**Kick-off: 60 kg robot arm**

A specialist builder of machine-tending and grinding cells needs a floor-mounted six-axis industrial robot arm to move castings between pallets and machines. It sells through dealers, whose fitters install and repair the arm on site. We plan 600 a year.

**Targets**
- Payload 60 kg, with its centre of gravity up to 200 mm ahead of the tool flange and 150 mm off its axis.
- Reach 1.96 m from the turning axis to the wrist centre.
- Turning ±150°, forearm roll ±180°, wrist bend ±100°, and one full turn of the flange each way.
- At least 100°/s on the three main axes and 200°/s on the three wrist axes.
- Sideways free play at the wrist centre, at full reach with the brakes on: 1 mm at most.
- Mass 1,250 kg at most, the limit of the dealers' hoists.
- Width across the shoulder 1,050 mm at most, as the arm stands between machines.
- IP54, in coolant mist and iron dust.
- Mechanical end stops on the three main axes that catch the arm at full speed with full load.
- Any motor can be changed on site without dismantling the arm.
- Any joint can be freed by hand from the robot's foot while the emergency stop is active.

**Interfaces**
- Tool: ISO 9409-1-100-6-M8.
- Floor: three M20 studs, one 374 mm ahead of the turning axis and two 281 mm behind it, 260 mm to either side.
- Supply: the buyer's separate cabinet, with six 400 V servo drives, a two-channel stop circuit, and a 24 V line that a stop leaves live.

**Our shop**
We make cast and machined gear units. Our gear shop cuts straight teeth only, and our grinder can't reach a seat that is shut in by a surrounding rim.

**Design reasoning**

## What 60 kg at 1.96 m asks of each joint

The arm has 890 mm from shoulder to elbow. The forearm runs 888 mm to the wrist centre, 150 mm above the elbow, and the flange lies 140 mm further on. The shoulder stands 200 mm ahead of the turning axis.

With the payload's centre of gravity where the brief allows it, its lever about the wrist centre is √(340² + 150²) = 372 mm, or 219 Nm. About the flange's axis it is 60 × 9.81 × 0.15 = 88 Nm.

The shoulder is the hard case. I estimate 140 kg for the upper arm, 35 kg for the wrist and 110 kg for the lower arm.

## Keeping weight off the elbow

| Choice | Taken | Rejected, and why |
|---|---|---|
| Elbow drive | Motor at the shoulder, with a 300 mm crank and a tie rod parallel to the lower arm | Motor at the elbow: its 21 kg alone adds 21 × 9.81 × 0.89 = 183 Nm at the shoulder, before gears and case |
| Help for the shoulder | Spring balancer | Counterweight: 1,150 Nm at 0.4 m takes 293 kg, which brings the robot to about 1,290 kg |
| Main gearing | Three spur stages | Two stages of 12.5 to 1: a 12-tooth pinion at module 4 needs a 600 mm wheel |
| Wrist motors | Behind the elbow | In the wrist: each 7.5 kg motor adds 65 Nm about the elbow |
| Cables at axis 1 | Flat spiral in the base | Straight up the bore: 165° of twist in about 0.3 m |

The tie rod passes the forearm's moment to the crank. The shoulder motor therefore carries the upper arm, wrist and payload as if they hung at the elbow: 235 × 9.81 × 0.89 = 2,050 Nm. The lower arm, taken at mid-length, adds 480 Nm. The sum of 2,530 Nm exceeds the drive's rated 1,750 Nm, so the balancer is needed.

Its two nested springs have rates of 46 and 28 N/mm and start at 3.7 kN. With the lower arm level they are squeezed 106 mm further, to 11.6 kN. On a 99 mm lever that gives 1,150 Nm and leaves 1,380 Nm for the motor. The worst place is 70° from upright: the weights ask 2,380 Nm, the balancer gives 880 Nm, and the motor must hold 1,500 Nm.

The price of the tie rod is that axes 2 and 3 share limits: the crank swings only from 30° below level to 136° above.

## One gear train, used three times

The stages are 13/59, 16/85 and 12/78, in all 157 to 1. Each main axis has the same 4 kW motor, 300 mm from its output. At 150°/s the motor runs at 3,920 rpm, within its 4,000.

| Axis | Steady need | Drive, rated / peak |
|---|---|---|
| 1 | none; it only accelerates | 1,750 / 5,000 Nm |
| 2 | 1,500 Nm | 1,750 / 5,000 Nm |
| 3 | 60 kg at 1.26 m and 35 kg at 0.90 m: 1,050 Nm, plus the upper arm's own imbalance, before the counterweight on the crank helps | 1,750 / 5,000 Nm |
| 4 | 219 Nm, plus the wrist's tilting parts when it is bent | 290 / 800 Nm |
| 5 | 288 Nm with the load off to one side: 200 Nm of its own and axis 6's 88 Nm, which reacts through the cross shaft; plus the wrist's own tilting parts | 308 / 720 Nm |
| 6 | 88 Nm | 120 / 300 Nm |

The joints behind the drives must hold the peaks:
- **Arm and crank to their shafts:** twelve M12 screws of 70 kN on a friction shim of 0.4 carry 12 × 70 × 0.4 × 0.041 = 14 kNm.
- **Shoulder wheel to its shaft:** sixteen M10 screws of 50 kN carry 7.8 kNm at a friction of 0.12. Wheel and shaft are separate because a one-piece rim would shut out our grinder.
- **Forearm tube to its flange:** twelve M8 screws slip at 1.7 kNm.

Each output turns in two opposed tapered roller bearings. The lower arm is bolted to one shoulder shaft and the crank to the other. A ball bearing on the crank's hub supports the arm's second cheek.

Free play comes mostly from the last mesh. The three stages add 0.05/156, 0.05/85/6.5 and 0.02/44/34.5, or 0.42 mrad. That is 0.83 mm at the wrist centre. It depends on flanks ground by an outside gear maker and on pinions picked to the measured centres.

## Reaching the wrist through the forearm

Three 1.3 kW motors sit behind the gear drum. One rolls the tube, 81 to 1. The others turn two coaxial shafts, 30 and 15 mm thick, which drive a bevel wheel in each fork cheek, 87 to 1 for axis 5 and 74 to 1 for axis 6. The bevels have straight teeth, as we can't cut spirals.

The tie rod's centre line lies 35 mm inboard of the arm housing's lever, so a haunch braces the lever to the elbow cheek.

## Materials and processes

| Pieces | Material | Process | What it asks of the shape |
|---|---|---|---|
| Base, frame, gearcase covers, arms, crank, tie rod, fork | ductile iron | sand cast, machined | cored rooms, rounded edges, mostly 3 mm stock on machined faces |
| Counterweight | cast iron | sand cast, machined | a solid block with one milled seat for its three screws |
| Connector housing, motor cover, cable drum | aluminium A356 | sand cast, machined | even, thin walls |
| Gears and pinion shafts | 16MnCr5 | turned, cut, case hardened, ground; bevels lapped in pairs | room for the cutter to run out |
| Shoulder shafts, spindle, drive shafts | 42CrMo4 | turned or sawn, ground | open bearing seats |
| Arm tube, trunnions, tool flange | C45 | turned; bearing seats ground | stepped rounds |
| Plates and straps | S235 | laser cut, some bent | flat blanks |
| Balancer springs | spring steel | coiled, shot peened | opposite hands, so they can't mesh |
| Dampers | TPU | sawn and milled | flat faces |
| Buffers, stop sleeve | NBR | transfer moulded | no undercuts |

At 600 a year patterns and cores pay their way on the large housings, and flat metal parts need no tools of their own.

Bought parts include the motors with brakes and resolvers, bearings, seals, the balancer's rod end, connectors and fasteners. Only two kinds of motor are used, which keeps the dealers' stock small.

## Cables that bend instead of twist

One braided harness lies as a spiral on the bottom plate. It winds on a drum that turns with the frame, then rises beside a post through the 100 mm bore. The wrist's branch continues through the hollow lower arm and passes the elbow in a flared slot between its bosses.

The connector housing at the foot holds the resolver board, its battery and the brake release board. That board has six buttons and a seventh that arms them.

## Building and servicing it

1. Fill the frame with the axis 1 train from below, close it, and bolt the fixed wheel to the base.
2. Fit both shoulder trains, their covers and the motors.
3. Slide the joined lower arm and crank in from the front. The 1 mm friction shims then fill the room this needed.
4. Hang the upper arm, then fit tie rod, balancer and wrist.
5. Lay the harness, close the covers and fill with oil.

The main motors bolt on from outside, and the wrist motors come out to the rear once the motor cover is off. The shoulder gearcases and the gear drum must be emptied first, as they have motors below the oil level, and the arm must be propped, as the motors' brakes hold it.

## Check against the brief

| Target | Verdict |
|---|---|
| 60 kg payload | Met on steady torque on axes 2 to 4 and 6, with estimated link masses. Not yet shown on axis 5, the tightest: with the load's centre at its limits it needs 288 Nm, and 5 Nm for the wrist's tilting parts (an estimated 5 kg at 0.1 m). Geared 74 to 1 like axis 6 it would give 260 Nm, 33 Nm too little. Its 12/128 motor stage makes that 87 to 1 and 260 × 10.67/9 = 308 Nm, and still 300°/s at 4,500 rpm. The 15 Nm left must cover the seals' drag, which I haven't worked out; if a loaded run takes the motor over its rating, that stage needs more reduction. The controller holds the peak at 720 Nm, as the bevels would otherwise see about 850 Nm |
| Reach 1.96 m | Met as drawn: 1,962 mm at the elbow's 60° limit, where a forearm of 880 mm would end 5 mm short. The end stops' crush elements will take some of it, see below |
| Ranges | Met: ±165°, ±200°, ±120°, ±400° |
| Speeds | Met: 120°/s and 225°/s on the slowest axes |
| Free play 1 mm | To be tested; 0.83 mm calculated |
| Mass 1,250 kg | Met: 1,040 kg; a cautious estimate of 1,100 kg also passes |
| Width 1,050 mm | Met: 944 mm over the motor lids' screws |
| IP54 | To be tested; lip seals, gaskets and sealant are in place |
| End stops | Missed, see below |
| Motor change | Met: three unbolt from outside, three behind the motor cover |
| Freeing a joint | Met, while the cabinet's 24 V is live; a freed arm can drop, so the manual must have it propped first |
| Tool flange and floor studs | Met: six M8 on a 100 mm circle; holes for the M20 studs 374 mm ahead, and 281 mm behind at 260 mm to either side |
| Supply | The six motors' phases and the 24 V lines for brakes, release buttons and resolver board are wired to the panel. Whether the drives can read the resolver board's serial link must be asked of the buyer before release; if they can't, the board needs a link that they can read |

**Weak spots**
- The shoulder dampers see 18 MPa at rated torque (9.4 kN on 24 × 22 mm). They can't absorb a full-speed, full-load overrun and are renewed after a crash. The axis 1 pin is meant to bend before a casting breaks. All three main axes need renewable crush elements instead, sized for the moving arm's energy plus the motor's push and proved by a loaded run into each stop. Their travel costs some degrees of range: axis 1 has 15 to spare, but stopping an estimated 660 kg m² from 150°/s within them, against the motor's 5 kNm, puts 62 kN on a pin that bends at 45 kN, so the pin and its castings must be strengthened; each degree off the elbow's 60° takes 3 mm off the reach, which has only 2 mm to spare, so the forearm must make up the rest.
- The tie rod meets the elbow's rear buffer over only 11 mm of its top; the element that replaces it must sit where the rod meets its whole face.
- The last gear stage reaches an estimated 1,700 MPa on its flanks at peak torque, above the 1,500 MPa or so that case-hardened teeth endure without limit. The number of peaks in its life must be worked out, and the peak lowered or the teeth widened if there are too many. Its life needs a test.
- An estimated 14 kNm overturning moment puts about 125 MPa into the base's ribs, also to be tested.

I haven't yet drawn the crush elements, axis 1's stronger pin and castings or the forearm's further length to make up for the elements' travel into the model that follows. I won't release it until they are in, the stops have held, the serial link and the last gear stage's peaks are settled, and the tests still open above are passed.

design.py (build123d, millimetres) builds the pieces and their assembly, and ends with product, the parts list, where each made piece names the folder of its shop programs. Part 1 of 5:

FILE: design.py
"""Six-axis industrial robot arm with a parallel bar and a spring balancer: 60 kg payload, 1.96 m reach."""
from collections import defaultdict, namedtuple
from contextlib import contextmanager
from functools import cache
from math import acos, atan2, cos, degrees, dist, hypot, pi, radians, sin, tan

from build123d import *


# ---------------------------------------------------------------- Axes and pose
SHOULDER = (-200, 680)  # x, z of axis 2
LOWER_ARM, ELBOW_OFFSET, FOREARM, WRIST, CRANK = 890, 150, 888, 140, 300
LEAN, DROOP = 5, 1  # the lower arm leans back, the upper arm points down
TURN_RANGE, ARM_RANGE, CRANK_RANGE = 165, (-70 + LEAN, 96 + LEAN), (-30, 136)  # the lower arm's from the pose, the crank's from level
OVERRUN = 2  # degrees from the controller's limits to the mechanical stops

# ---------------------------------------------------------------- Shop standards
STOCK, LEAD, SNUG, TIGHT, DRIVEN, RUNNING = 3, 0.5, 0.01, 0.03, 0.08, 0.04  # machining stock, lead-in, a bearing ring's, a light and a heavy interference, play
SHIM, GASKET, SQUEEZED = 0.5, 1, 0.8  # a shim's mean thickness; a gasket's, free and fitted
DOWEL_SLOT = (0.5, 0.02)  # a dowel's room in its slot: to each end, and across
PITCH = {3: 0.5, 4: 0.7, 5: 0.8, 6: 1, 8: 1.25, 10: 1.5, 12: 1.75, 16: 2, 20: 2.5}
CLEAR = {3: 3.4, 4: 4.5, 5: 5.5, 6: 6.6, 8: 9, 10: 11, 12: 13.5, 16: 17.5, 20: 22}
CAP_HEAD = {3: (5.5, 2.5), 4: (7, 3), 5: (8.5, 4), 6: (10, 5), 8: (13, 6), 10: (16, 8), 12: (18, 10), 16: (24, 14), 20: (30, 17)}  # ISO 4762
KEY = {5: (5, 3, 2.3), 6: (6, 3.5, 2.8), 8: (7, 4, 3.3), 10: (8, 5, 3.3), 16: (10, 6, 4.3)}  # DIN 6885: height, in shaft, in hub
BEARING = {  # bore, outside, width
    "32932": (160, 220, 38), "32926": (130, 180, 32), "32924": (120, 165, 29), "32009": (45, 75, 20), "30205": (25, 52, 16.25),
    "71824": (120, 150, 16), "71822": (110, 140, 16), "71820": (100, 125, 13), "61924": (120, 165, 22), "3207": (35, 72, 27), "2208": (40, 80, 28),
    "NUP206": (30, 62, 16), "3202": (15, 35, 15.9), "NK32/20": (32, 42, 20), "NJ203": (17, 40, 12), "6303": (17, 47, 14), "6006": (30, 55, 13), "6002": (15, 32, 9)}
HUB_SEAL, TURN_SEAL, ELBOW_SEAL, TILT_SEAL = (125, 150, 12), (155, 180, 15), (45, 55, 4), (100, 120, 8)  # DIN 3760: shaft, seat, width

# ---------------------------------------------------------------- Gearing
Stage = namedtuple("Stage", "module pinion wheel shift play")
FIRST, SECOND, OUTPUT = Stage(1.5, 13, 59, 0.3, 0.02), Stage(2, 16, 85, 0.3, 0.05), Stage(4, 12, 78, 0.4, 0.05)  # axes 1 to 3: 157 to 1
REAR, ROLL = Stage(1, 13, 117, 0.3, 0.02), Stage(1.5, 14, 126, 0.3, 0.07)  # axis 4: 81 to 1
FRONT, BEVEL, MITRE = Stage(1.5, 33, 45, 0, 0.08), Stage(2.5, 12, 72, 0.3, 0.05), Stage(4, 17, 17, 0, 0.05)
MOTOR_STAGE = {4: REAR, 5: Stage(1, 12, 128, 0.4, 0.02), 6: REAR}  # axis 5: 87 to 1, axis 6: 74 to 1
# Spur flanks are ground and crowned after hardening, and bevels lapped in pairs, by a gear maker; the sizes are the finished ones
# A motor's mesh is set by shifting the motor, and a bevel's by shims. The other meshes have fixed centres, which stray by 0.06 at most: it takes
# 0.07 to close the play of the main trains, whose pinions are picked by tooth thickness to the measured centres, and 0.1 or more in the upper arm.
BEVEL_FACE, MITRE_FACE, MOTOR_SHIFT = 20, 16, 0.25


def journal(d):
    """A bearing's seat on its shaft, ISO 286 m6."""
    return round(d + 0.003 * d ** 0.5, 3)


def shrunk(d):
    """A ground seat that carries its gear's peak torque by friction."""
    return round(1.002 * d, 2)


def centres(stage):
    return stage.module * (stage.pinion + stage.wheel) / 2


def polar(r, angle, at=(0, 0)):
    return (at[0] + r * cos(radians(angle)), at[1] + r * sin(radians(angle)))


def ring(d, count, start=0, at=(0, 0)):
    return [polar(d / 2, start + 360 * k / count, at) for k in range(count)]


def corners(a, b, at=(0, 0)):
    return [(at[0] + i * a, at[1] + j * b) for i, j in ((1, 1), (-1, 1), (-1, -1), (1, -1))]


def swung(points, angle, at=(0, 0)):
    return [(*polar(hypot(*p[:2]), angle + degrees(atan2(p[1], p[0])), at), *p[2:]) for p in points]


def around(centre, points):
    return swung(points, 0, centre)


def opposite(a, b, c):
    """The angle between the sides a and b of a triangle."""
    return degrees(acos((a * a + b * b - c * c) / (2 * a * b)))


# One main gear train, used three times: x runs from the output to the motor, z along the shafts.
MOTOR_AT, SLOW_AT = (300, 0), (centres(OUTPUT), 0)
FAST_AT = polar(centres(SECOND), opposite(centres(SECOND), MOTOR_AT[0] - SLOW_AT[0], centres(FIRST)), SLOW_AT)
HUB_FACE, CASE_IN, CASE_FLOOR, CASE_BOSS, CASE_SEAM, CASE_ROOF, MOTOR_FACE, COVER_TOP = 147, 150, 174, 200, 238, 254, 279, 306
OUTPUT_TEETH, SECOND_TEETH, FIRST_TEETH, OUTPUT_WEB = (176, 224), (226, 246), (209, 223), 205
SLOW_KEY, FAST_KEY, MOTOR_KEY, ROTOR_END = (32, 10, 22, 240), (22, 6, 14, 216.5), (16, 5, 16, 249), 234  # shaft, width, length, middle
CASE_ANGLE, TURN_ANGLE, TURN_LIFT, SPREAD = -45, -35.5, 157, 10  # where the trains lie in the frame
HUB_SHIM, CAGE_ROOM = 1, 3
WHEEL_BORE, WHEEL_SCREWS, WHEEL_SCREW_SEAT, WHEEL_FLANGE = 134, ring(162, 16), OUTPUT_WEB + 10, 16
HUB_SEAL_DEPTH, TURN_SEAL_DEPTH = BEARING["32926"][2] + CAGE_ROOM + HUB_SEAL[2] + 0.5, BEARING["32932"][2] + SHIM + CAGE_ROOM + TURN_SEAL[2] + 0.5
HUB_Y = HUB_FACE + SPREAD - HUB_SHIM
CASE_OUTLINE = [(0, 0, 195), (325, -104, 25), (388, -42, 18), (388, 42, 18), (325, 104, 25)]
CASE_ROOM = [(0, 0, 165), (262, -48, 60), (350, -28, 27), (350, 28, 27), (262, 48, 60)]
CASE_SCREWS = [polar(177, 180 + 28.3 * k) for k in range(-4, 5)] + [(u, s * v) for u, v in ((156, 145), (241, 128), (324, 111)) for s in (1, -1)] + [(393, 0)]
CASE_DOWELS, CASE_SCREW_SEAT = [(113, 158), (113, -158)], 250
RING_SCREWS, RING_SCREW_SEAT = ring(194, 3, 60), 303
CASE_PLUGS, PLUG_SEAT = [(-5, 138), (-44, -133)], 290
HUB_SCREWS, HUB_WEB, HUB_PILOT, PILOT_FLANGE, PILOT_DEPTH, CAP_SEAT = ring(82, 12), 22, 52, 5, 16, 146
MOTOR_SPIGOT, MOTOR_SCREWS, MOTOR_FLANGE, MOTOR_BOX = 130, ring(165, 4, 45), 12, (128, 173)  # IEC 60072 flange FF165
MOTOR_LID = [(-78, 0, 100), (-68, -46, 30), (-32, -81, 30), (118, -81, 20), (151, -46, 25), (158, 0, 150), (151, 46, 25), (118, 81, 20), (-32, 81, 30), (-68, 46, 30)]
LID_SCREWS = [(x, s * y) for x, y in ((-55, 39), (42, 72), (140, 39)) for s in (1, -1)]
MOTOR_GLANDS, PLUG_LENGTH = [(128, 0), (104, -34), (104, 34)], 26
MOTOR_PLUGS = {"Power": (17, 4), "Resolver": (12, 12), "Brake": (12, 4)}  # thread and pins

# ---------------------------------------------------------------- Base
BASE_R, BASE_TOP, BASE_SEAT, BASE_UNDER, BASE_REAR, BASE_HALF = 303, 205, 180, 153, 325, 190
POST_AT, POST_TOP, FEET, FOOT_TOP = (-374, 0), 237, [(281, 260), (281, -260)], 46
BASE_SCREWS, BASE_DOWEL, BASE_RECESS, POST_SEAT = ring(124, 12, 15), (62, 0), 148, 36
BASE_COLLAR, BASE_RIB, BASE_RIB_FOOT = (104, 120), 14, 90  # the radii of the collar's inner corners and of the ribs' roots, their width and lower edge
PLATE_D, PLATE_LEDGE, PLATE_SCREWS, PLATE_SEAT = 564, 508, ring(536, 12, 30), 13
HOUSING_SCREWS, BASE_BAR, BASE_CLEATS = corners(150, 35, (0, 115)), (300, 62), (-16, 28)
SPIRAL_D, SPIRAL_CLEAT, SPIRAL_START = 31, (246, 45), 30  # the harness round axis 1: its diameter, and the radius, height and angle of its fixed cleat
HOUSING_TOP, HOUSING_END, HOUSING_LIP, HOUSING_WALL, PANEL = 192, 576, 46, 6, 4
EARTH_BAR_AT, EARTH_SCREWS, EARTH_PITCH, PANEL_EARTH = (505, 98), [(0, 56), (0, -56)], 8, (150, -10)
BATTERY_AT, BATTERY_SCREWS = (388, 110), [(40, 0), (-40, 0)]
SLOPE = Plane((HOUSING_END - (HOUSING_TOP - HOUSING_LIP) / 2, 0, (HOUSING_TOP + HOUSING_LIP) / 2), x_dir=(0, 1, 0), z_dir=(1, 0, 1))
PANEL_SIZE, PANEL_WINDOW, PANEL_SCREWS = (372, 198, 6), (332, 160, 12), [(x, y) for x in (-176, 0, 176) for y in (-89, 89)]
POWER_SOCKETS, SIGNAL_SOCKET, BRAKE_BOARD_AT = [(112, 44), (8, 44)], (-120, 54), (-95, -30)
BUTTONS, GUARD_SCREWS = [(18 * k - 45, 16) for k in range(6)] + [(52, -14)], [(-61, 0), (61, 0)]  # one for each brake, and one that arms them
BRAKE_BOARD, MEASURING_BOARD, MEASURING_BOARD_AT, BOARD_SEAT = (130, 60), (90, 150), (390, -60), 22
BRAKE_PLUGS, MEASURING_PLUGS = [(-38, -17), (-14, -17), (28, -17)], [(24, -60), (-34, 46), (-6, 46), (22, 46), (-16, 63), (30, -40)]
FEEDBACK = ["EXC{2}A", "EXC{2}B", "SIN{0}A", "SIN{0}B", "COS{0}A", "COS{0}B", "PTC{1}", "PTC{0}"]  # twisted pairs: a resolver's three windings, and the thermistor in its chain
BRAKE_BOARD_HOLES, MEASURING_BOARD_HOLES = corners(60, 25) + [(0, 25), (0, -25)], corners(40, 70) + [(40, 0), (-40, 0)]

# ---------------------------------------------------------------- Frame
FRAME_SEAM, FRAME_TOP, FRAME_WALL, FRAME_HUB = 272, 462, 22, 250
FRAME_PLAN = [(-195, -203, 48), (120, -222, 60), (185, -278, 40), (285, -280, 50), (346, -215, 50), (335, 104, 35), (178, 108, 25), (122, 214, 30), (-195, 203, 48)]
STOP_PIN_AT, STOP_PIN_D, STOP_WAIST, STOP_SLEEVE_D, STOP_PIN, STOP_BOSS, STOP_SCREW_SEAT = (220, 0), 40, 30, 56, (186, 296), 244, 197
FILLER_AT, OIL_LEVEL = (55, -112), 416  # the oil of axis 1 stands in its upper bearings, under a pocket of air
TRUNNION, BALANCER_Y, BRACKET_GAP, BRACKET = (510, 512), -18, 88, 34
LIFTING_EYE, EAR_TOP, TIE_MOUNTS, DECK = (-42, 839), 880, [(146, -141), (146, 88)], MOTOR_FACE + TURN_LIFT - 3
GUIDE_SCREWS, GUIDE_PLATE, GUIDE_TIES = [(-45, 87), (-45, -87)], 6, (190, 390)
CABLE_POST, CABLE_POST_X, CABLE_POST_FOOT = (12, 40), -28, 40
CABLE_POST_SCREWS = [(CABLE_POST_X, 12), (CABLE_POST_X, -12)]
CABLE_DRUM_R, CABLE_DRUM, CABLE_DRUM_MOUTH, CABLE_DRUM_TIE = 70, (17, 80), (12, 80), 50  # its radius, foot and top, the angles of its mouth, its tie's height
BUNDLE_X, BUNDLES, CABLE_SEAL, CABLE_SEAL_SCREWS = -7, [(-14, 24), (17, 20)], 5, (53, 72)  # where the harnesses rise, and their diameters
GUIDE_HOLES = [(CLEAR[6], GUIDE_SCREWS), (CLEAR[5], corners(*CABLE_SEAL_SCREWS, (BUNDLE_X, 0)))]

# ---------------------------------------------------------------- Lower arm, crank and tie rod
ARM_ROWS = [(-65, -200, 36), (60, -199, 36), (480, -177, 36), (565, -172, 31), (595, -165, 29), (637, -147, 27), (735, -106, 25), (LOWER_ARM, -54, 24)]  # height, front, rear
ARM_HALF, ARM_NECK, ARM_WALL, ARM_CHEEK, ARM_PAD = 105, 89, 12, (84, 110), 107
HUB_R, DISC_R, CRANK_FACE, CRANK_NOSE = 190, 172, 114, ARM_CHEEK[1] - BEARING["61924"][2]
EYE_PIN, EYE_BOSS = (97, -23), (-84, BALANCER_Y - 11)  # the balancer's pin on the lower arm, and its seat from and to
DAMPERS, DAMPER_SEAT, DAMPER_Y = [(170, 1), (120, -1)], 176, 142  # angle, and the way the nose points
DAMPER_NOSE, DAMPER_TAPER, DAMPER_BODY, DAMPER_TIP = 36, 20, (30, 24), (24, 22)  # half its length; width and height
DAMPER_SCREW, DAMPER_SLEEVE = -16, 18
STOP_LUG_Y, STOP_LUG, STOP_LUG_ARC = DAMPER_Y - DAMPER_TIP[0] / 2, (178.5, 203), 16  # a lug covers a damper's whole tip: its radii and degrees
SHOULDER_STOPS = {-1: (ARM_RANGE[1] + OVERRUN, ARM_RANGE[0] - OVERRUN), 1: (CRANK_RANGE[1] + OVERRUN, CRANK_RANGE[0] - 0.5)}  # the last comes early, as the counterweight nears the gearcase
MARK_AT, MARK_SCREWS = LOWER_ARM - 105, [(-8, -15), (8, -15)]  # the calibration bracket of axis 3
FRONT_STRAP = Plane((-134, 0, 669), x_dir=(0, 1, 0), z_dir=(-98, 0, 41))
REAR_STRAP = Plane((34, 0, 563), x_dir=(0, 1, 0), z_dir=(1, 0, 0))
STRAP, STRAP_WIDTH, FRONT_EAR, REAR_EAR = 3, 50, 52, 30
ROD_Y, ROD_BEARING_Y, ROD_FIT, ROD_CAP = (70, 110), 104, 0.05, 6
ARM_BARS, ARM_CLEATS, CABLE_SLOT = [(-70, 230), (-70, 520)], (30, 0), 40
WEIGHT_SCREWS = [(430, 60), (540, 20), (540, 105)]

# ---------------------------------------------------------------- Balancer, along z from its trunnions
CAN_D, CAN_BORE, HEAD_D, HEAD_FACE, CAN_END, PISTON, PISTON_ROD, GUIDE = 146, 134, 168, 45, 432, (58, 76), 28, 16

# ---------------------------------------------------------------- Upper arm: x along the tube, from above the elbow
NOSE_X, DRUM_FLOOR, DRUM_SEAM, DRUM_ROOF, WRIST_MOTOR_FACE, REAR_BOX = -254, 60, 127, 141, 154, (407, 482)
WRIST_MOTORS = {4: (39, 52), 5: (-centres(MOTOR_STAGE[5]), 0), 6: (39, -52)}
ROLL_AT = polar(centres(ROLL), degrees(atan2(*WRIST_MOTORS[4][::-1])) - opposite(centres(REAR), centres(ROLL), centres(REAR)))
DRUM_R, LOBE_R = 135, 84
DRUM_SCREWS = [polar(DRUM_R - 10, a) for a in (95, 128, 169, 191, 232, 265)] + [(120, -73), (156, -18), polar(LOBE_R - 10, 17, ROLL_AT), (105, 109)]
DRUM_DOWELS, DRUM_SCREW_SEAT = [polar(DRUM_R - 11, a) for a in (111, 249)], 143
DRUM_PLUGS = [(-25, -104), (135, 0)]  # oil drain and level
ELBOW_TIE, ELBOW_TIE_SEAT = (140, 9), -DRUM_R - 2  # the saddle under the gear cover
WRIST_MOTOR_SCREWS, WRIST_MOTOR_FLANGE = corners(39, 39), 9
WRIST_MOTOR_BOLTS = {axis: [p for p in around(at, WRIST_MOTOR_SCREWS) if hypot(*p) > 20] for axis, at in WRIST_MOTORS.items()}  # clear of the centre bearing
MOTOR_COVER_SCREWS = [around(WRIST_MOTORS[axis], WRIST_MOTOR_SCREWS)[k] for axis, pair in ((4, (0, 1)), (5, (1, 2)), (6, (2, 3))) for k in pair]
ELBOW, ROD_PIN, CHEEK, ELBOW_CAP_FACE, ELBOW_BEARING_Y = (0, -ELBOW_OFFSET), (CRANK, -ELBOW_OFFSET), (92, 125), 138, 100
ELBOW_SHANK, HAUNCH_END = 43, 186
STOP_COVER_AT, STOP_COVER_Y, STOP_COVER_SCREWS, HOUSING_PLUG = (-18, 0), -93, corners(30, 36), (-204, 0)
REAR_OUTLINE = [(-80, -178, 14), (50, -178, 8), (50, -124, 8), (90, -122, 8), (92, -72, 14), (190, -62, 66), (194, 78, 66), (92, 84, 16), (62, 134, 50), (-62, 138, 100), (-146, 40, 130)]
REAR_SCREWS = [(-70, -167), (39, -113), (150, -48), (174, 45), (40, 122), (-72, 104), (-123, -12)]
REAR_GLANDS = [(26 * k - 46, -156) for k in range(4)]
TUBE_D, TUBE_BORE, TUBE_SOCKET, TUBE_SCREWS, TUBE_WHEEL = 125, 80, (-538, -493), ring(95, 10), (66, 88)
TUBE_TIP, TUBE_SPIGOT, TUBE_SHOULDER = 117, 110, NOSE_X + 18
SOCKET_SCREWS, SOCKET_SCREW_SEAT = ring(94, 12), TUBE_SOCKET[0] - 55
JOINT_X, GEAR_RECESS = -621, -606  # the face between tube and wrist
SIGHT_HOLES, SIGHT_SCREWS, SIGHT_FACE = [(86, 0), (-86, 0)], [(0, 17), (0, -17)], JOINT_X + 26
WRIST_SCREWS, WRIST_DOWELS = corners(52, 80) + corners(77, 76), [(93, 55), (-93, 55)]
SOCKET_MOUTH = TUBE_SOCKET[1] - 0.3  # clear of the tube's shoulder, so that the tube's end bears on the socket's floor
OUTER_SHAFT, INNER_SHAFT, SHAFT_HUB = (30, -619, 106), (15, -632, 150), 30  # diameter, from, to
SHAFT_BEARINGS = (OUTER_SHAFT[1] + SHAFT_HUB + 1, 63)
OUTER_SEAL, INNER_SEAL, SHAFT_LEAD, FRONT_BUSHES = (30, 47, 7), (15, 24, 5), 0.45, (69, 9)  # DIN 3760, the shafts' lead-in, and how deep the two bushes lie behind the inner one
REAR_TEETH = {4: 126, 5: 94, 6: 110}  # where each motor's wheel begins
SHAFT_KEYS = {5: [(30, 8, 20, -600), (30, 8, 25, 91)], 6: [(15, 5, 10, -626), (15, 5, 25, 124)]}
PINION_SHANK = (20, WRIST_MOTOR_FACE - 2.5, WRIST_MOTOR_FACE + 37.5)  # diameter, and its seat in the rotor from and to
# The stop of axis 4: a key that bridges a groove in the tube takes a dog along, until that meets the housing
ROLL_RANGE, DOG_GROOVE, DOG_D, DOG_WIDTH, DOG_ANGLE, STOP_KEY = 200, 98, 141, 20, 24, (109, 16, 50, STOP_COVER_AT[0])
DOG_TRAVEL = ROLL_RANGE + OVERRUN - 180 + DOG_ANGLE

# ---------------------------------------------------------------- Wrist, about its centre
FORK_FACE, FORK_GAP, FORK_FLOOR, LARGE_CHEEK, SMALL_CHEEK, GEAR_ROOM = FOREARM + JOINT_X, 45, 68, 94, 90, 186
COVER_SEAT, COVER_SKIRT, FORK_DRAIN, FORK_DRAIN_SEAT = 192, 9, (82, 74.5), -69
SIDE_SHAFT, SIDE_BEARING_X, NEEDLE_X, SIDE_BORE_END, NEEDLE_SEAT = centres(FRONT), 245, 94, 68.5, BEARING["NK32/20"][1] - 0.02
SIDE_SLEEVE, KEEPER, KEEPER_SCREWS = (NEEDLE_X + BEARING["NK32/20"][2], SIDE_BEARING_X - BEARING["6303"][2]), 4, [(0, 32), (0, -32)]
TILT_HALF, TILT_R, TILT_NOSE, TILT_BORE, WHEEL_SEAT = 43, 62, 89, 72, 76
TRUNNION_SCREWS = [polar(42, a + b) for a in (90, 270) for b in (-40, 0, 40)]
WRIST_COVER_SCREWS = [polar(107, a + b) for a in (0, 180) for b in (0, 35, 57, 79, 101, 123, 145)]
JACKING_HOLES = [polar(107, a) for a in (18, 162, 270)]
RETAINER_SCREWS, RETAINER, MITRE_BACK, FLANGE_BACK, FLANGE_SCREWS = corners(33, 35), 14, 46, WRIST - 17, ring(44, 6)
FLANGE_DOWEL, CROSS_SHOULDER, CROSS_END, BEVEL_HUB, BEVEL_BORE = polar(22, 30), MITRE_BACK + BEARING["NUP206"][2], 104, 42, 25
MITRE_FRONT, MITRE_BORE, MITRE_HUB, SPINDLE_TAIL = 23, 26, (26, TILT_NOSE - BEARING["3207"][2] - SHIM), -52
SNAP_RING = (78.6, 4.9, 1.7)  # DIN 616: outside, from the bearing's face to the ring's seating face (a + f, 4.7 to 5), width
MITRE_KEY, BEVEL_KEY = (MITRE_BORE, 8, 18, 52), (BEVEL_BORE, 8, 20, 74)
TOOL_RIM, TOOL_RECESS, TOOL_HOLES, TOOL_PIN = 125, 63, ring(100, 6), polar(50, 90)  # ISO 9409-1-100-6-M8


# ================================================================ Sketches
def outline(points, r=0):
    """A polygon; a third number, or r, rounds a corner."""
    ends, edges = [], []
    for before, here, after in zip(points[-1:] + points[:-1], points, points[1:] + points[:1]):
        radius, p = here[2] if len(here) > 2 else r, Vector(here[:2])
        a, b = (Vector(before[:2]) - p).normalized(), (Vector(after[:2]) - p).normalized()
        half = acos(max(-1, a.dot(b))) / 2
        ends.append((p + a * (radius / tan(half)), p + b * (radius / tan(half))))
        if radius:
            edges.append(Edge.make_three_point_arc(ends[-1][0], p + (a + b).normalized() * (radius / sin(half) - radius), ends[-1][1]))
    return Face(Wire(edges + [Edge.make_line(p[1], q[0]) for p, q in zip(ends, ends[1:] + ends[:1])]))


def belt(circles):
    """The shape of a belt round circles (x, y, radius), listed anticlockwise."""
    pairs = list(zip(circles, circles[1:] + circles[:1]))
    ways = [degrees(atan2(b[1] - a[1], b[0] - a[0]) - acos((a[2] - b[2]) / dist(a[:2], b[:2]))) for a, b in pairs]
    edges = []
    for (a, b), come, go in zip(pairs, ways[-1:] + ways[:-1], ways):
        edges.append(Edge.make_three_point_arc(*(polar(a[2], come + (go - come) % 360 * k / 2, a) for k in range(3))))
        edges.append(Edge.make_line(polar(a[2], go, a), polar(b[2], go, b)))
    return Face(Wire(edges))


def disc(d, at=(0, 0)):
    return Face(Wire.make_circle(d / 2, Plane((*at, 0))))


def annulus(outside, inside):
    return Face(disc(outside).outer_wire(), [disc(inside).outer_wire()])


def oblong(width, height, r=0, at=(0, 0)):
    return [(*p, r) for p in corners(width / 2, height / 2, at)]


def block(width, height, r=0, at=(0, 0)):
    return outline(oblong(width, height, r, at))


def slot(a, b, width):
    return belt([(*a, width / 2), (*b, width / 2)])


def octagon(width, corner, r, at=(0, 0)):
    return outline([p for k in range(4) for p in swung([(width / 2, corner - width / 2), (width / 2, width / 2 - corner)], 90 * k, at)], r)


def notch(sketch, at, width):
    """A U that runs from a screw out through the nearest edge of a sketch."""
    return slot(at, tuple(sketch.outer_wire().offset_2d(10).closest_points(at)[0])[:2], width)


def inset(sketch, by):
    return Face(sketch.outer_wire().offset_2d(-by))


# ================================================================ Features
PLANES = {"X": Plane.YZ, "Y": Plane.XZ, "Z": Plane.XY}
WAYS = {"X": Vector(1, 0, 0), "Y": Vector(0, 1, 0), "Z": Vector(0, 0, 1)}
Side = namedtuple("Side", "plane out")  # a face to work from: its sketch plane and its outward normal
Feature = namedtuple("Feature", "kind side sizes")
FEATURES = []  # the machined features of the pieces built so far, for their programs
CUTS = []


def side(name, at):
    """The face that looks along "+X", "-Y", ... at that coordinate."""
    return Side(Plane(WAYS[name[1]] * at, PLANES[name[1]].x_dir, PLANES[name[1]].z_dir), WAYS[name[1]] * int(name[0] + "1"))


def flank(hand, y):
    return side("+Y" if hand > 0 else "-Y", hand * y)


def standing(face, spot):
    """The place of something that stands on a face."""
    return Plane(face.plane.from_local_coords(spot[:2]), face.plane.x_dir, face.out).location


def pad(sketch, axis, start, end, edges=(0, 0), mode=Mode.ADD):
    """Extrudes a sketch along an axis, with its two rims rounded."""
    solid = extrude(side("+" + axis, start).plane * sketch, end - start, dir=WAYS[axis], mode=Mode.PRIVATE).solid()
    for at, radius in zip((start, end), edges):
        if radius:
            solid = solid.fillet(radius, [e for e in solid.edges() if abs((e @ 0.5).dot(WAYS[axis]) - at) < 1e-4])
    return solid if mode == Mode.PRIVATE else add(solid, mode=mode)


def lofted(axis, sections, mode=Mode.ADD):
    return loft([side("+" + axis, at).plane * sketch for at, sketch in sections], ruled=True, mode=mode)


def spun(points, axis="Z", at=(0, 0), mode=Mode.ADD):
    """Revolves a section of (radius, height) about an axis."""
    origin, across = PLANES[axis].from_local_coords(at), PLANES[axis].x_dir
    return revolve(Plane(origin, across, across.cross(WAYS[axis])) * outline(points), Axis(origin, WAYS[axis]), mode=mode)


@contextmanager
def machining():
    """Gathers the cuts of a piece and takes them away in one go."""
    CUTS.append([])
    yield
    add(CUTS.pop(), mode=Mode.SUBTRACT)


def cut_away(tools):
    CUTS[-1].extend(tools) if CUTS else add(tools, mode=Mode.SUBTRACT)


def sunk(kind, face, spots, section, **sizes):
    tool = spun([(0, 0), *section, (0, section[-1][1])], mode=Mode.PRIVATE).solid()
    cut_away([standing(face, spot) * tool for spot in spots])
    FEATURES.append(Feature(kind, face, dict(sizes, spots=spots)))


def milled(floor, sketch, height=STOCK):
    """Takes away what stands over a sketch: a face, a step or a pocket."""
    cut_away(extrude(floor.plane * sketch, height, dir=floor.out, mode=Mode.PRIVATE).solids())
    FEATURES.append(Feature("mill", floor, dict(sketch=sketch, height=height)))


def bored(face, spots, d, depth, lead=LEAD):
    """A flat-bottomed seat with a lead-in; without one, a counterbore or spot face."""
    mouth = [(d / 2 + lead, 0), (d / 2, -lead)] if lead else [(d / 2, 0)]
    sunk("bore", face, spots, [*mouth, (d / 2, -depth)], d=d, depth=depth, lead=lead)


def drilled(face, spots, d, depth):
    sunk("drill", face, spots, [(d / 2, 0), (d / 2, -depth)], d=d, depth=depth)


def reamed(face, spots, d, depth):
    sunk("ream", face, spots, [(d / 2 + LEAD, 0), (d / 2, -LEAD), (d / 2, -depth), (d / 2 - 0.1, -depth), (d / 2 - 0.1, -depth - 1)], d=d, depth=depth)


def dowelled(face, spots, d, depth):
    """A reamed hole that places a piece on its first dowel, and a slot, pointing at that hole, that clocks it on the second."""
    first, second = (Vector(spot[:2]) for spot in spots)
    ends, width = [tuple(second + (second - first).normalized() * DOWEL_SLOT[0] * hand)[:2] for hand in (1, -1)], d + DOWEL_SLOT[1]
    reamed(face, spots[:1], d, depth)
    mouth = extrude(face.plane * slot(*ends, width + 2 * LEAD), LEAD, dir=-face.out, taper=45, mode=Mode.PRIVATE)
    cut_away((mouth + extrude(face.plane * slot(*ends, width), depth, dir=-face.out, mode=Mode.PRIVATE)).solids())
    FEATURES.append(Feature("slot", face, dict(d=width, depth=depth, spots=ends)))


def tapped(face, spots, d, depth, pitch=None):
    pitch = pitch or PITCH[d]
    sunk("tap", face, spots, [(d / 2, 0), (d / 2, -depth), ((d - pitch) / 2, -depth), ((d - pitch) / 2, -depth - 2 * pitch)], d=d, depth=depth, pitch=pitch)


def bearing_seat(face, spots, name, sink=0, relief=2):
    """The bore of a bearing, and behind it a step that touches the outer ring only."""
    bore, outside, width = BEARING[name]
    bored(face, spots, outside, sink + width)
    if relief:
        bored(face, spots, round(outside - 0.3 * (outside - bore)), sink + width + relief, 0)


def deeper(face, by):
    return Side(face.plane.offset(-by * face.out.dot(face.plane.z_dir)), face.out)


def seal_seat(face, spots, sizes, lip, spare=0.5, lead=1):
    """A lip seal's bore with its lead-in, and the way through the shoulder that the seal is pressed against."""
    shaft, outside, width = sizes
    bored(face, spots, outside, width + spare, lead)
    bored(deeper(face, width + spare), spots, (shaft + outside) // 2, lip + 0.5, 0)


def spigot(foot, at, d, height, around):
    """A journal that is milled out of a cast stub, with a fillet at its foot and a lead-in."""
    tool = spun([(d / 2 - LEAD, height), (d / 2, height - LEAD), (d / 2, 0, 1), (around / 2, 0), (around / 2, height)], mode=Mode.PRIVATE).solid()
    cut_away([standing(foot, at) * tool])
    FEATURES.append(Feature("spigot", foot, dict(d=d, height=height, spots=[at])))


def steps(*rows):
    """The outline of a stepped round: height, diameter, height, diameter, ..., height."""
    return [(d / 2, z) for k, d in enumerate(rows[1::2]) for z in rows[2 * k:2 * k + 3:2]]


def turned(outside, inside=(), lead=LEAD):
    """Revolves an outer and an inner outline about z, with a lead-in on every square outer edge."""
    loop = [*outside, *(inside or [(0, outside[0][1]), (0, outside[-1][1])])[::-1]]
    section = []
    for before, here, after in zip(loop[-1:] + loop[:-1], loop, loop[1:] + loop[:1]):
        a, b = Vector(before[:2]) - Vector(here[:2]), Vector(after[:2]) - Vector(here[:2])
        if lead and here[0] and abs(a.dot(b)) < 1e-6 and a.cross(b).Z < 0 and min(a.length, b.length) > 2.2 * lead:
            section += [tuple(Vector(here) + way.normalized() * lead)[:2] for way in (a, b)]
        else:
            section.append(here)
    spun(section)
    FEATURES.append(Feature("turn", None, dict(section=section)))


def necked(d, start, end, cone=0, to=0):
    """A groove; its upper side may rise as a cone of that length to a larger diameter."""
    spun([(d / 2, start), (d / 2, end), *([(to / 2, end + cone)] if cone else []), (d, end + cone), (d, start)], mode=Mode.SUBTRACT)
    FEATURES.append(Feature("neck", None, dict(d=d, start=start, end=end, cone=cone, to=to)))


def keyseat(d, width, length, middle, sunk=0):
    milled(side("+X", d / 2 - KEY[width][1]), slot((0, middle - (length - width) / 2), (0, middle + (length - width) / 2), width), KEY[width][1] + sunk + 0.1)


def keyway(d, width, start, end):
    reach = d / 2 + KEY[width][2]
    pad(block(reach, width, at=(reach / 2, 0)), "Z", start, end, mode=Mode.SUBTRACT)
    FEATURES.append(Feature("keyway", None, dict(width=width, reach=reach, start=start, end=end)))


def gear(stage, which):
    """Module, teeth and shift of a stage's "pinion" or "wheel"."""
    return stage.module, getattr(stage, which), stage.shift * (1 if which == "pinion" else -1)


def tip(stage, which):
    module, count, shift = gear(stage, which)
    return module * (count + 2 + 2 * shift)


def tooth_gap(module, count, shift, play, over=0):
    """The edges of the gap between two 20 degree involute teeth, centred on +x, and its two ends on the tips."""
    pressure, pitch = radians(20), module * count / 2
    base, root, top = pitch * cos(pressure), pitch - module * (1.25 - shift), pitch + module * (1 + shift) + over

    def point(r, hand):
        roll = acos(min(1, base / r))
        return polar(r, hand * degrees((pi / 2 - 2 * shift * tan(pressure) + play / module) / count - tan(pressure) + pressure + tan(roll) - roll))

    low = base if base > root + 0.05 else root
    foot = [point(r, hand) for r, hand in dict.fromkeys([(low, 1), (root, 1), (root, -1), (low, -1)])]
    flanks = [Edge.make_spline([Vector(point(low + (top - low) * (k / 6) ** 1.5, hand)) for k in range(7)]) for hand in (1, -1)]
    return flanks + [Edge.make_line(p, q) for p, q in zip(foot, foot[1:])], point(top, 1), point(top, -1)


def spur_teeth(stage, which, start, end):
    """Puts a toothed rim in the place of the blank's plain one."""
    module, count, shift = gear(stage, which)
    play, core = stage.play / 2, disc(tip(stage, which) - 4.55 * module).outer_wire()
    gap, left, right = tooth_gap(module, count, shift, play)
    pitch = [*gap, Edge.make_line(left, swung([right], 360 / count)[0])]
    teeth = Wire([Rot(0, 0, 360 * (k + 0.5) / count) * edge for k in range(count) for edge in pitch])
    pad(Face(disc(tip(stage, which) + 2).outer_wire(), [core]), "Z", start, end, mode=Mode.SUBTRACT)
    pad(Face(teeth, [core]), "Z", start, end)
    FEATURES.append(Feature("teeth", None, dict(module=module, count=count, shift=shift, play=play, start=start, end=end)))


def cone(stage, which):
    """Pitch angle and cone distance of a bevel gear whose apex is the origin."""
    count = getattr(stage, which)
    return atan2(count, stage.pinion + stage.wheel - count), stage.module * hypot(stage.pinion, stage.wheel) / 2


def bevel_rim(stage, which, face):
    """The toothed rim of a bevel blank: under the toe, the toe's tip, the heel's tip, under the heel."""
    (module, _, shift), (angle, length) = gear(stage, which), cone(stage, which)
    over, under, toe = module * (1 + shift), -module * (1.6 - shift), 1 - face / length
    return [(k * (length * sin(angle) + h * cos(angle)), k * (length * cos(angle) - h * sin(angle))) for k, h in ((toe, under), (toe, over), (1, over), (1, under))]


def bevel_teeth(stage, which, face):
    (module, count, shift), (angle, length) = gear(stage, which), cone(stage, which)
    back = Plane((0, 0, length / cos(angle)), x_dir=(cos(angle), 0, -sin(angle)), z_dir=(sin(angle), 0, cos(angle)))
    gap, left, right = tooth_gap(module, count / cos(angle), shift, stage.play / 2, 0.15)
    heel = back * Face(Wire([*gap, *(Edge.make_line(end, (left[0] + module, 0)) for end in (left, right))]))
    gap = loft([heel.transform_geometry(Matrix([[k, 0, 0, 0], [0, k, 0, 0], [0, 0, k, 0]])) for k in (1 - (face + 0.5) / length, 1 + 0.5 / length)], ruled=True, mode=Mode.PRIVATE)
    with PolarLocations(0, count, 180 / count):
        add(gap, mode=Mode.SUBTRACT)
    FEATURES.append(Feature("bevel", None, dict(heel=heel, count=count, toe=1 - face / length, angle=angle)))


def on_case(points):
    return swung(points, CASE_ANGLE, SHOULDER)


def on_turn(points):
    return swung(points, TURN_ANGLE)


# ================================================================ Base
@cache
def base_casting():
    lug = outline([(-285, -57), (-285, 57), (-398, 57, 14), (-416, 0, 110), (-398, -57, 14)])
    post = lambda x: outline([(-285, -55), (-285, 55), (x, 55, 5), (x, 32, 4), (-335, 32, 18), (-335, -32, 18), (x, -32, 4), (x, -55, 5)])
    with BuildPart() as base:
        spun([(0, 5), (BASE_R, 5), (BASE_R - 3, 194, 5), (294, 194), (293, BASE_TOP, 6), (260, BASE_TOP, 4), (252, 178, 6), (104, 178, 4), (100, 188), (0, 188)])
        pad(block(110, 256, at=(-265, 0)), "Z", 194, BASE_TOP, mode=Mode.SUBTRACT)
        ramp = pad(outline([(-130, 186), (130, 186), (52, POST_TOP - 1), (-52, POST_TOP - 1)]), "X", -310, -200, mode=Mode.PRIVATE)
        add(ramp & spun([(262, 180), (299, 180), (298, POST_TOP), (264, POST_TOP)], mode=Mode.PRIVATE).solid())
        lofted("Z", [(50, post(-380)), (200, post(-364))])
        pad(lug, "Z", -STOCK, 63, (0, 4))
        pad(lug, "Z", 192, POST_TOP, (4, 4))
        pad(outline([(-10, -301), (258, -314, 20), (310, -290, 20), (310, 290, 20), (258, 314, 20), (-10, 301)]), "Z", 5, FOOT_TOP + 2, (0, 4))
        pad(block(2 * BASE_HALF, HOUSING_TOP - 6, 4, (0, HOUSING_TOP / 2 + 3)), "X", 225, BASE_REAR + STOCK)
        spun([(110, 178), (252, 178, 6), (260, BASE_TOP), (110, BASE_TOP)], mode=Mode.SUBTRACT)
        stop = STOP_PIN_AT[0] * sin(radians(TURN_RANGE + OVERRUN)) - STOP_SLEEVE_D / 2
        pad(block(70, 2 * stop, 4, (-232, 0)), "Z", 170, 232, (0, 2))  # meets the stop pin of axis 1
        for foot in FEET:
            hand = 1 if foot[1] > 0 else -1
            gusset = pad(outline([(-25, 40), (112, 40), (0, 180), (-25, 180)]), "Y", -9, 9, (3, 3), Mode.PRIVATE)
            add(Pos(224, hand * 198) * Rot(0, 0, hand * 76) * gusset)
            pad(disc(52, foot), "Z", -STOCK, 10)
        # Hollow underside with the cable way to the rear
        spun([(0, -5), (286, -5), (286, 158, 12), (112, 158, 8), (100, BASE_UNDER - STOCK), (50, BASE_UNDER - STOCK), (50, 200), (0, 200)], mode=Mode.SUBTRACT)
        # A six-sided collar under the hub, with a rib from each corner, carries the overturning moment to the wall
        rib = [(BASE_COLLAR[1], -BASE_RIB / 2, 30), (288, -BASE_RIB / 2), (288, BASE_RIB / 2), (BASE_COLLAR[1], BASE_RIB / 2, 30)]
        star = outline([p for k in range(6) for p in swung(rib, 30 + 60 * k)])
        pad((star - outline(ring(2 * BASE_COLLAR[0], 6, 30), 20)).face(), "Z", BASE_RIB_FOOT, 162)
        spun([(PLATE_LEDGE / 2, PLATE_SEAT - STOCK), (288, PLATE_SEAT - STOCK), (288, 25), (PLATE_LEDGE / 2, 25, 3)])  # the bottom plate's ledge
        pad(block(220, 125, 20, (0, 87)), "X", 240, BASE_REAR + 10, mode=Mode.SUBTRACT)
        pad(disc(38, POST_AT), "Z", 190, POST_TOP, mode=Mode.SUBTRACT)
        pad(disc(48, POST_AT), "Z", POST_SEAT + STOCK, 70, (4, 0), Mode.SUBTRACT)
        pad(disc(14, BASE_BAR), "Y", -115, 115)  # the harnesses are tied to its cleats
        for y in BASE_CLEATS:
            pad(disc(10, (y, BASE_BAR[1])), "X", BASE_BAR[0] - 30, BASE_BAR[0], (3, 0))
        with Locations(Rot(0, 0, SPIRAL_START)):
            add(pad(disc(14, (0, SPIRAL_CLEAT[1])), "X", SPIRAL_CLEAT[0] - 3, 290, (3, 0), Mode.PRIVATE))
            add(pad(disc(10, SPIRAL_CLEAT), "Y", -26, 26, (3, 3), Mode.PRIVATE))
    return base.part


def make_base():
    under, rear = side("-Z", 0), side("+X", BASE_REAR)
    with BuildPart() as base, machining():
        add(base_casting())
        milled(under, block(1000, 800))
        drilled(under, [*FEET, POST_AT], CLEAR[20], 66)  # three M20 anchors
        milled(side("-Z", PLATE_SEAT), disc(PLATE_D + 3))
        tapped(side("-Z", PLATE_SEAT), PLATE_SCREWS, 6, 15)
        milled(side("-Z", BASE_UNDER), disc(170))
        milled(side("+Z", BASE_SEAT + 5), disc(240))
        bored(side("+Z", BASE_SEAT + 5), [(0, 0)], BASE_RECESS + 0.15, 5)
        drilled(side("+Z", BASE_SEAT), BASE_SCREWS, CLEAR[12], BASE_SEAT - BASE_UNDER + 1)
        reamed(side("+Z", BASE_SEAT), [BASE_DOWEL], 10, 15)
        bored(side("+Z", FOOT_TOP + 2), FEET, 40, 2, 0)
        drilled(side("+Z", POST_SEAT + STOCK), [POST_AT], 36, STOCK)
        milled(rear, block(440, 250, at=(0, 100)))
        tapped(rear, HOUSING_SCREWS, 8, 18)
    return base.part


@cache
def connector_housing_casting():
    run = HOUSING_TOP - HOUSING_LIP
    profile = outline([(BASE_REAR - STOCK, 6), (HOUSING_END, 6, 3), (HOUSING_END, HOUSING_LIP + STOCK), (HOUSING_END - run + STOCK, HOUSING_TOP), (BASE_REAR - STOCK, HOUSING_TOP)])
    room = outline([(BASE_REAR + 10, 12), (HOUSING_END - HOUSING_WALL, 12), (HOUSING_END - HOUSING_WALL, 34), (HOUSING_END - run - 12, HOUSING_TOP - HOUSING_WALL), (BASE_REAR + 10, HOUSING_TOP - HOUSING_WALL)], 5)
    with BuildPart() as housing:
        pad(profile, "Y", -BASE_HALF, BASE_HALF, (3, 3))
        pad(room, "Y", HOUSING_WALL - BASE_HALF, BASE_HALF - HOUSING_WALL, (4, 4), Mode.SUBTRACT)
        pad(block(220, 125, 20, (0, 87)), "X", BASE_REAR - 5, BASE_REAR + 15, mode=Mode.SUBTRACT)
        extrude(SLOPE.offset(5) * block(*PANEL_WINDOW), -20, dir=SLOPE.z_dir, mode=Mode.SUBTRACT)
        with Locations(*around(MEASURING_BOARD_AT, MEASURING_BOARD_HOLES)):
            add(spun([(0, 10), (7, 10), (3.6, BOARD_SEAT), (0, BOARD_SEAT)], mode=Mode.PRIVATE))
        for at in around(EARTH_BAR_AT, EARTH_SCREWS) + around(BATTERY_AT, BATTERY_SCREWS):  # those of the earth bar are left bare
            spun([(0, 10), (9, 10), (7, BOARD_SEAT), (0, BOARD_SEAT)], at=at)
    return housing.part

def make_connector_housing():
    slope, front = Side(SLOPE, SLOPE.z_dir), side("-X", BASE_REAR)
    with BuildPart() as housing, machining():
        add(connector_housing_casting())
        milled(front, block(440, 250, at=(0, 100)))
        drilled(front, HOUSING_SCREWS, CLEAR[8], 11)
        milled(slope, block(440, 270))
        tapped(slope, PANEL_SCREWS, 5, 10)
        tapped(side("-Z", 6), around(MEASURING_BOARD_AT, MEASURING_BOARD_HOLES), 3, BOARD_SEAT - 4)
        tapped(side("-Z", 6), around(EARTH_BAR_AT, EARTH_SCREWS) + around(BATTERY_AT, BATTERY_SCREWS), 5, BOARD_SEAT - 4)
    return housing.part


def sheet(sketch, thickness, holes=(), windows=()):
    """A flat laser-cut plate; holes are (diameter, spots)."""
    with BuildPart() as plate:
        with BuildSketch() as blank:
            add(sketch)
            for d, spots in holes:
                with Locations(*spots):
                    Circle(d / 2, mode=Mode.SUBTRACT)
            for window in windows:
                add(window, mode=Mode.SUBTRACT)
        extrude(amount=thickness, dir=(0, 0, 1))
    FEATURES.append(Feature("sheet", None, dict(blank=blank.sketch.face(), thickness=thickness)))
    return plate.part


def gasket(rim, window, screws, size=5):
    FEATURES.append(Feature("gasket", None, dict(rim=rim, window=window, screws=screws, d=CLEAR[size])))
    return sheet(outline(rim), GASKET, [(CLEAR[size], screws)], [outline(window)])


def make_panel_gasket():
    return gasket(oblong(*PANEL_SIZE), oblong(*PANEL_WINDOW), PANEL_SCREWS)


def make_bottom_plate():
    return sheet(disc(PLATE_D), 3, [(CLEAR[6], PLATE_SCREWS)])


def make_bottom_gasket():
    return gasket(oblong(PLATE_D - 1, PLATE_D - 1, PLATE_D / 2 - 1), oblong(PLATE_LEDGE + 1, PLATE_LEDGE + 1, PLATE_LEDGE / 2), PLATE_SCREWS, 6)


def make_connector_panel():
    holes = [(CLEAR[5], PANEL_SCREWS), (20.5, [SIGNAL_SOCKET]), (9.5, around(BRAKE_BOARD_AT, BUTTONS))]
    with BuildPart() as panel:
        add(sheet(block(*PANEL_SIZE), PANEL, holes, [block(66, 35, 3, at) for at in POWER_SOCKETS]))  # size 10 B bulkhead housings
        tapped(side("+Z", PANEL), [p for at in POWER_SOCKETS for p in corners(41.5, 16, at)] + [PANEL_EARTH, *around(BRAKE_BOARD_AT, GUARD_SCREWS)], 4, PANEL + 2)
        drilled(side("+Z", PANEL), around(BRAKE_BOARD_AT, BRAKE_BOARD_HOLES), 4.2, PANEL + 1)
    return panel.part


def make_button_guard():  # sinks the buttons, so that only a fingertip reaches one
    return sheet(block(138, 60, 6), 6, [(14, BUTTONS), (CLEAR[4], GUARD_SCREWS)])


def make_brake_release_board():
    return sheet(block(*BRAKE_BOARD), 1.6, [(3.2, BRAKE_BOARD_HOLES)])


def make_measuring_board():
    return sheet(block(*MEASURING_BOARD), 1.6, [(3.2, MEASURING_BOARD_HOLES)])


# ================================================================ Frame: the gearbox of axes 1 to 3
@cache
def frame_rim():
    """Evenly spaced places on the bottom flange, each with the heading of the rim there."""
    path = inset(outline(FRAME_PLAN), FRAME_WALL / 2).outer_wire()
    return [(round((path @ (k / 52)).X, 1), round((path @ (k / 52)).Y, 1), degrees(atan2((path % (k / 52)).Y, (path % (k / 52)).X))) for k in range(52)]


FRAME_SCREWS, FRAME_DOWELS = frame_rim()[::2], frame_rim()[1::26]


@cache
def frame_casting():
    plan, roof, deck = outline(FRAME_PLAN), CASE_ROOF + TURN_LIFT, MOTOR_FACE + TURN_LIFT
    slow, fast, motor = on_turn([SLOW_AT, FAST_AT, MOTOR_AT])
    bracket = belt([(325, 300, 14), (505, 395, 25), (*TRUNNION, 42), (325, 412, 14)])
    with BuildPart() as frame:
        pad(plan, "Z", FRAME_SEAM - STOCK, FRAME_TOP, (0, 26))
        pad(outline([(92, FRAME_TOP + 5), (122, deck - 3, 15), (400, deck - 3), (400, FRAME_TOP + 5)]), "Y", -300, 300, mode=Mode.SUBTRACT)
        pad(octagon(164, 26, 10, motor), "Z", deck - 10, deck + STOCK)
        pad(block(62, 30, 5, (62, 302)), "Y", -243, -205)
        for hand in (1, -1):
            inner, outer = (BALANCER_Y + hand * y for y in (BRACKET_GAP, BRACKET_GAP + BRACKET))
            pad(bracket, "Y", inner, outer - hand, (4, 4))
            pad(belt([(362, 340, 8), (498, 408, 10), (502, 452, 10), (445, 470, 8), (362, 418, 8)]), "Y", outer - hand * 10, outer, (4, 0), Mode.SUBTRACT)
            pad(disc(76, TRUNNION), "Y", outer - hand * 6, outer + hand * STOCK)
        for hand, stops in SHOULDER_STOPS.items():  # the lugs that the dampers meet
            for (angle, nose), end in zip(DAMPERS, stops):
                face = [(165, nose * DAMPER_NOSE), (210, nose * DAMPER_NOSE)]
                lug = (annulus(2 * STOP_LUG[1], 2 * STOP_LUG[0]) & outline(face + swung(face[::-1], nose * STOP_LUG_ARC))).face()
                pad(Pos(*SHOULDER) * Rot(0, 0, angle + end) * lug.fillet_2d(1.5, lug.vertices()), "Y", hand * STOP_LUG_Y, hand * (SPREAD + CASE_IN + 14))
        # The room of the axis 1 train
        pad(inset(plan, FRAME_WALL), "Z", FRAME_SEAM - 5, roof + 6, mode=Mode.SUBTRACT)
        for hand in (1, -1):
            pad(belt(on_case(CASE_OUTLINE)), "Y", hand * (SPREAD + CASE_IN), hand * (SPREAD + CASE_SEAM + STOCK), (8, 0))
            pad(outline([(-230, 800), (-230, 866), (-190, EAR_TOP, 60), (-8, EAR_TOP, 34), (-8, 720)]), "Y", hand * 198, hand * 234, (5, 5))
            pad(disc(38, LIFTING_EYE), "Y", hand * 190, hand * 240, mode=Mode.SUBTRACT)
        pad(disc(332), "Z", FRAME_SEAM, OUTPUT_TEETH[1] + TURN_LIFT + 6, (0, 4), Mode.SUBTRACT)
        pad(disc(184, slow), "Z", FRAME_SEAM, roof + 6, mode=Mode.SUBTRACT)
        pad((block(246, 290, 30, (-48, 0)) - disc(212)).face(), "Z", roof, FRAME_TOP - 18, mode=Mode.SUBTRACT)
        for at, d in (((0, 0), 212), (slow, 82), (fast, 62)):
            pad(disc(d, at), "Z", roof - STOCK, roof + 10)
        for at in around(motor, MOTOR_SCREWS):  # keep the motor's threads out of the oil
            pad(block(20, 20, at=at), "Z", roof + 1, roof + 10)
        pad(disc(HUB_SEAL[0] + 6), "Z", roof - 5, FRAME_TOP, mode=Mode.SUBTRACT)
        pad(block(16, 10, 4, (0, FRAME_TOP - 22)), "X", -112, -79, mode=Mode.SUBTRACT)  # lets the air out from above the upper bearing
        # The rooms of the shoulder trains
        for hand in (1, -1):
            pad(belt(on_case(CASE_ROOM)), "Y", hand * (SPREAD + CASE_IN + 16), hand * (SPREAD + CASE_SEAM + 5), (6, 0), Mode.SUBTRACT)
            for at, d, top in zip(on_case([(0, 0), SLOW_AT, FAST_AT]), (216, 82, 64), (CASE_BOSS, CASE_FLOOR, CASE_FLOOR)):
                pad(disc(d, at), "Y", hand * (SPREAD + CASE_IN + 10), hand * (SPREAD + top + STOCK))
            pad(disc(HUB_SEAL[0] + 6, SHOULDER), "Y", hand * CASE_IN, hand * (SPREAD + CASE_SEAM), mode=Mode.SUBTRACT)
            _, seat, width = BEARING["32926"]  # its seat is cored, so that the boss freezes no later than the rim
            pad(disc(seat - 2 * STOCK, SHOULDER), "Y", hand * (SPREAD + CASE_BOSS - width + STOCK), hand * (SPREAD + CASE_SEAM), mode=Mode.SUBTRACT)
    return frame.part


def motor_seat(face, at, turn=0):
    milled(face, block(184, 184, 12, at))
    bored(face, [at], MOTOR_SPIGOT + 2 * MOTOR_SHIFT, 4)
    bored(face, [at], 57, 5.4, 0)  # the spigot's face squeezes the O-ring by 24%
    bored(face, [at], 44, MOTOR_FACE - CASE_ROOF + STOCK + 1, 0)
    tapped(face, swung(MOTOR_SCREWS, turn, at), 10, 15.5)


def make_frame():
    seam, roof = side("-Z", FRAME_SEAM), side("-Z", CASE_ROOF + TURN_LIFT)
    slow, fast, motor = on_turn([SLOW_AT, FAST_AT, MOTOR_AT])
    with BuildPart() as frame, machining():
        add(frame_casting())
        milled(seam, block(700, 640, at=(70, -30)))
        tapped(seam, FRAME_SCREWS, 8, 18)
        reamed(seam, FRAME_DOWELS, 10, 15)
        seats = [(roof, (0, 0), "32926"), (roof, slow, "30205"), (roof, fast, "NJ203")]
        for hand in (1, -1):
            milled(flank(hand, SPREAD + CASE_SEAM), belt(on_case([(x, y, r + 14) for x, y, r in CASE_OUTLINE])))
            tapped(flank(hand, SPREAD + CASE_SEAM), on_case(CASE_SCREWS[::-hand]), 10, 22)
            reamed(flank(hand, SPREAD + CASE_SEAM), on_case(CASE_DOWELS), 10, 20)
            seats += zip([flank(hand, SPREAD + y) for y in (CASE_BOSS, CASE_FLOOR, CASE_FLOOR)], on_case([(0, 0), SLOW_AT, FAST_AT]), ("32926", "30205", "NJ203"))
            ear = flank(hand, BRACKET_GAP + BRACKET + hand * BALANCER_Y)
            milled(ear, disc(104, TRUNNION))
            bored(ear, [TRUNNION], 40, BRACKET + 1)
        for face, at, name in seats:
            milled(face, disc(BEARING[name][1] + 40, at))
            if name == "32926":
                bearing_seat(face, [at], name, relief=CAGE_ROOM)
                seal_seat(deeper(face, BEARING[name][2] + CAGE_ROOM), [at], HUB_SEAL, 3.5)
            else:
                bearing_seat(face, [at], name)
        motor_seat(side("+Z", MOTOR_FACE + TURN_LIFT), motor)
        milled(side("-Y", -240), block(90, 56, 12, (62, 302)))
        tapped(side("-Y", -240), [(62, 302)], 10, 12, 1)  # oil drain, for a suction hose
        drilled(side("-Y", -240), [(62, 302)], 9, 48)
        tapped(side("+Z", FRAME_TOP), GUIDE_SCREWS, 6, 12)
        tapped(side("+Z", FRAME_TOP), GUIDE_HOLES[1][1], 5, 10)
        tapped(side("+Z", DECK), TIE_MOUNTS, 5, 10)
        bored(side("+Z", FRAME_TOP), [FILLER_AT], 30, 2, 0)
        tapped(side("+Z", FRAME_TOP - 2), [FILLER_AT], 20, 20, 1.5)
    return frame.part


def make_cable_guide():  # shields the upper seal of axis 1 and carries the cable post
    return sheet(block(190, 200, 60, (-5, 0)), GUIDE_PLATE, GUIDE_HOLES, [block(68, 90, 4, (14, 0))])


def make_cable_post():  # hangs through the hollow of axis 1, so that the harnesses turn with the frame down to the drum
    with BuildPart() as post:
        pad(block(*CABLE_POST, 2, (CABLE_POST_X, 0)), "Z", CABLE_POST_FOOT, FRAME_TOP)
        tapped(side("-Z", CABLE_POST_FOOT), CABLE_POST_SCREWS, 6, 12)
    return post.part


@cache
def cable_drum_casting():
    foot, top = CABLE_DRUM
    mouth = outline([(0, 0), *(polar(150, angle) for angle in CABLE_DRUM_MOUTH)])
    wall = (annulus(2 * CABLE_DRUM_R, 2 * CABLE_DRUM_R - 14) - mouth).face()
    with BuildPart() as reel:
        pad(wall.fillet_2d(3, wall.vertices()), "Z", foot, top, (0, 2))
        pad((disc(2 * CABLE_DRUM_R - 6) & block(80, 200, at=(CABLE_POST_X - 24, 0))).face(), "Z", foot, foot + 8)
        pad(block(CABLE_POST[0] + 10, CABLE_POST[1] + 6, 4, (CABLE_POST_X, 0)), "Z", foot, CABLE_POST_FOOT + 2)
        for z in (CABLE_DRUM_TIE - 19, CABLE_DRUM_TIE + 19):  # the tie's eyes
            pad(block(12, 7, 3, (0, z)), "X", CABLE_DRUM_R - 10, CABLE_DRUM_R + 2, mode=Mode.SUBTRACT)
    return reel.part


def make_cable_drum():  # the harness winds on and off it as axis 1 turns
    seat = CABLE_DRUM[0] + 7
    with BuildPart() as reel, machining():
        add(cable_drum_casting())
        milled(side("+Z", CABLE_POST_FOOT), block(44, 68, 11, (CABLE_POST_X, 0)), 2)
        bored(side("-Z", CABLE_DRUM[0]), CABLE_POST_SCREWS, 11, seat - CABLE_DRUM[0], 0)
        drilled(side("+Z", CABLE_POST_FOOT), CABLE_POST_SCREWS, CLEAR[6], CABLE_POST_FOOT - seat + 1)
    return reel.part


def make_cable_seal():  # two halves close the guide's window round the harnesses, whose cables are bedded in sealing compound there
    half = outline([(0, -80), (65, -80, 8), (65, 80, 8), (0, 80)])
    return sheet(half, CABLE_SEAL, [(CLEAR[5], corners(*CABLE_SEAL_SCREWS)[::3]), *((d, [(0, y)]) for y, d in BUNDLES)])
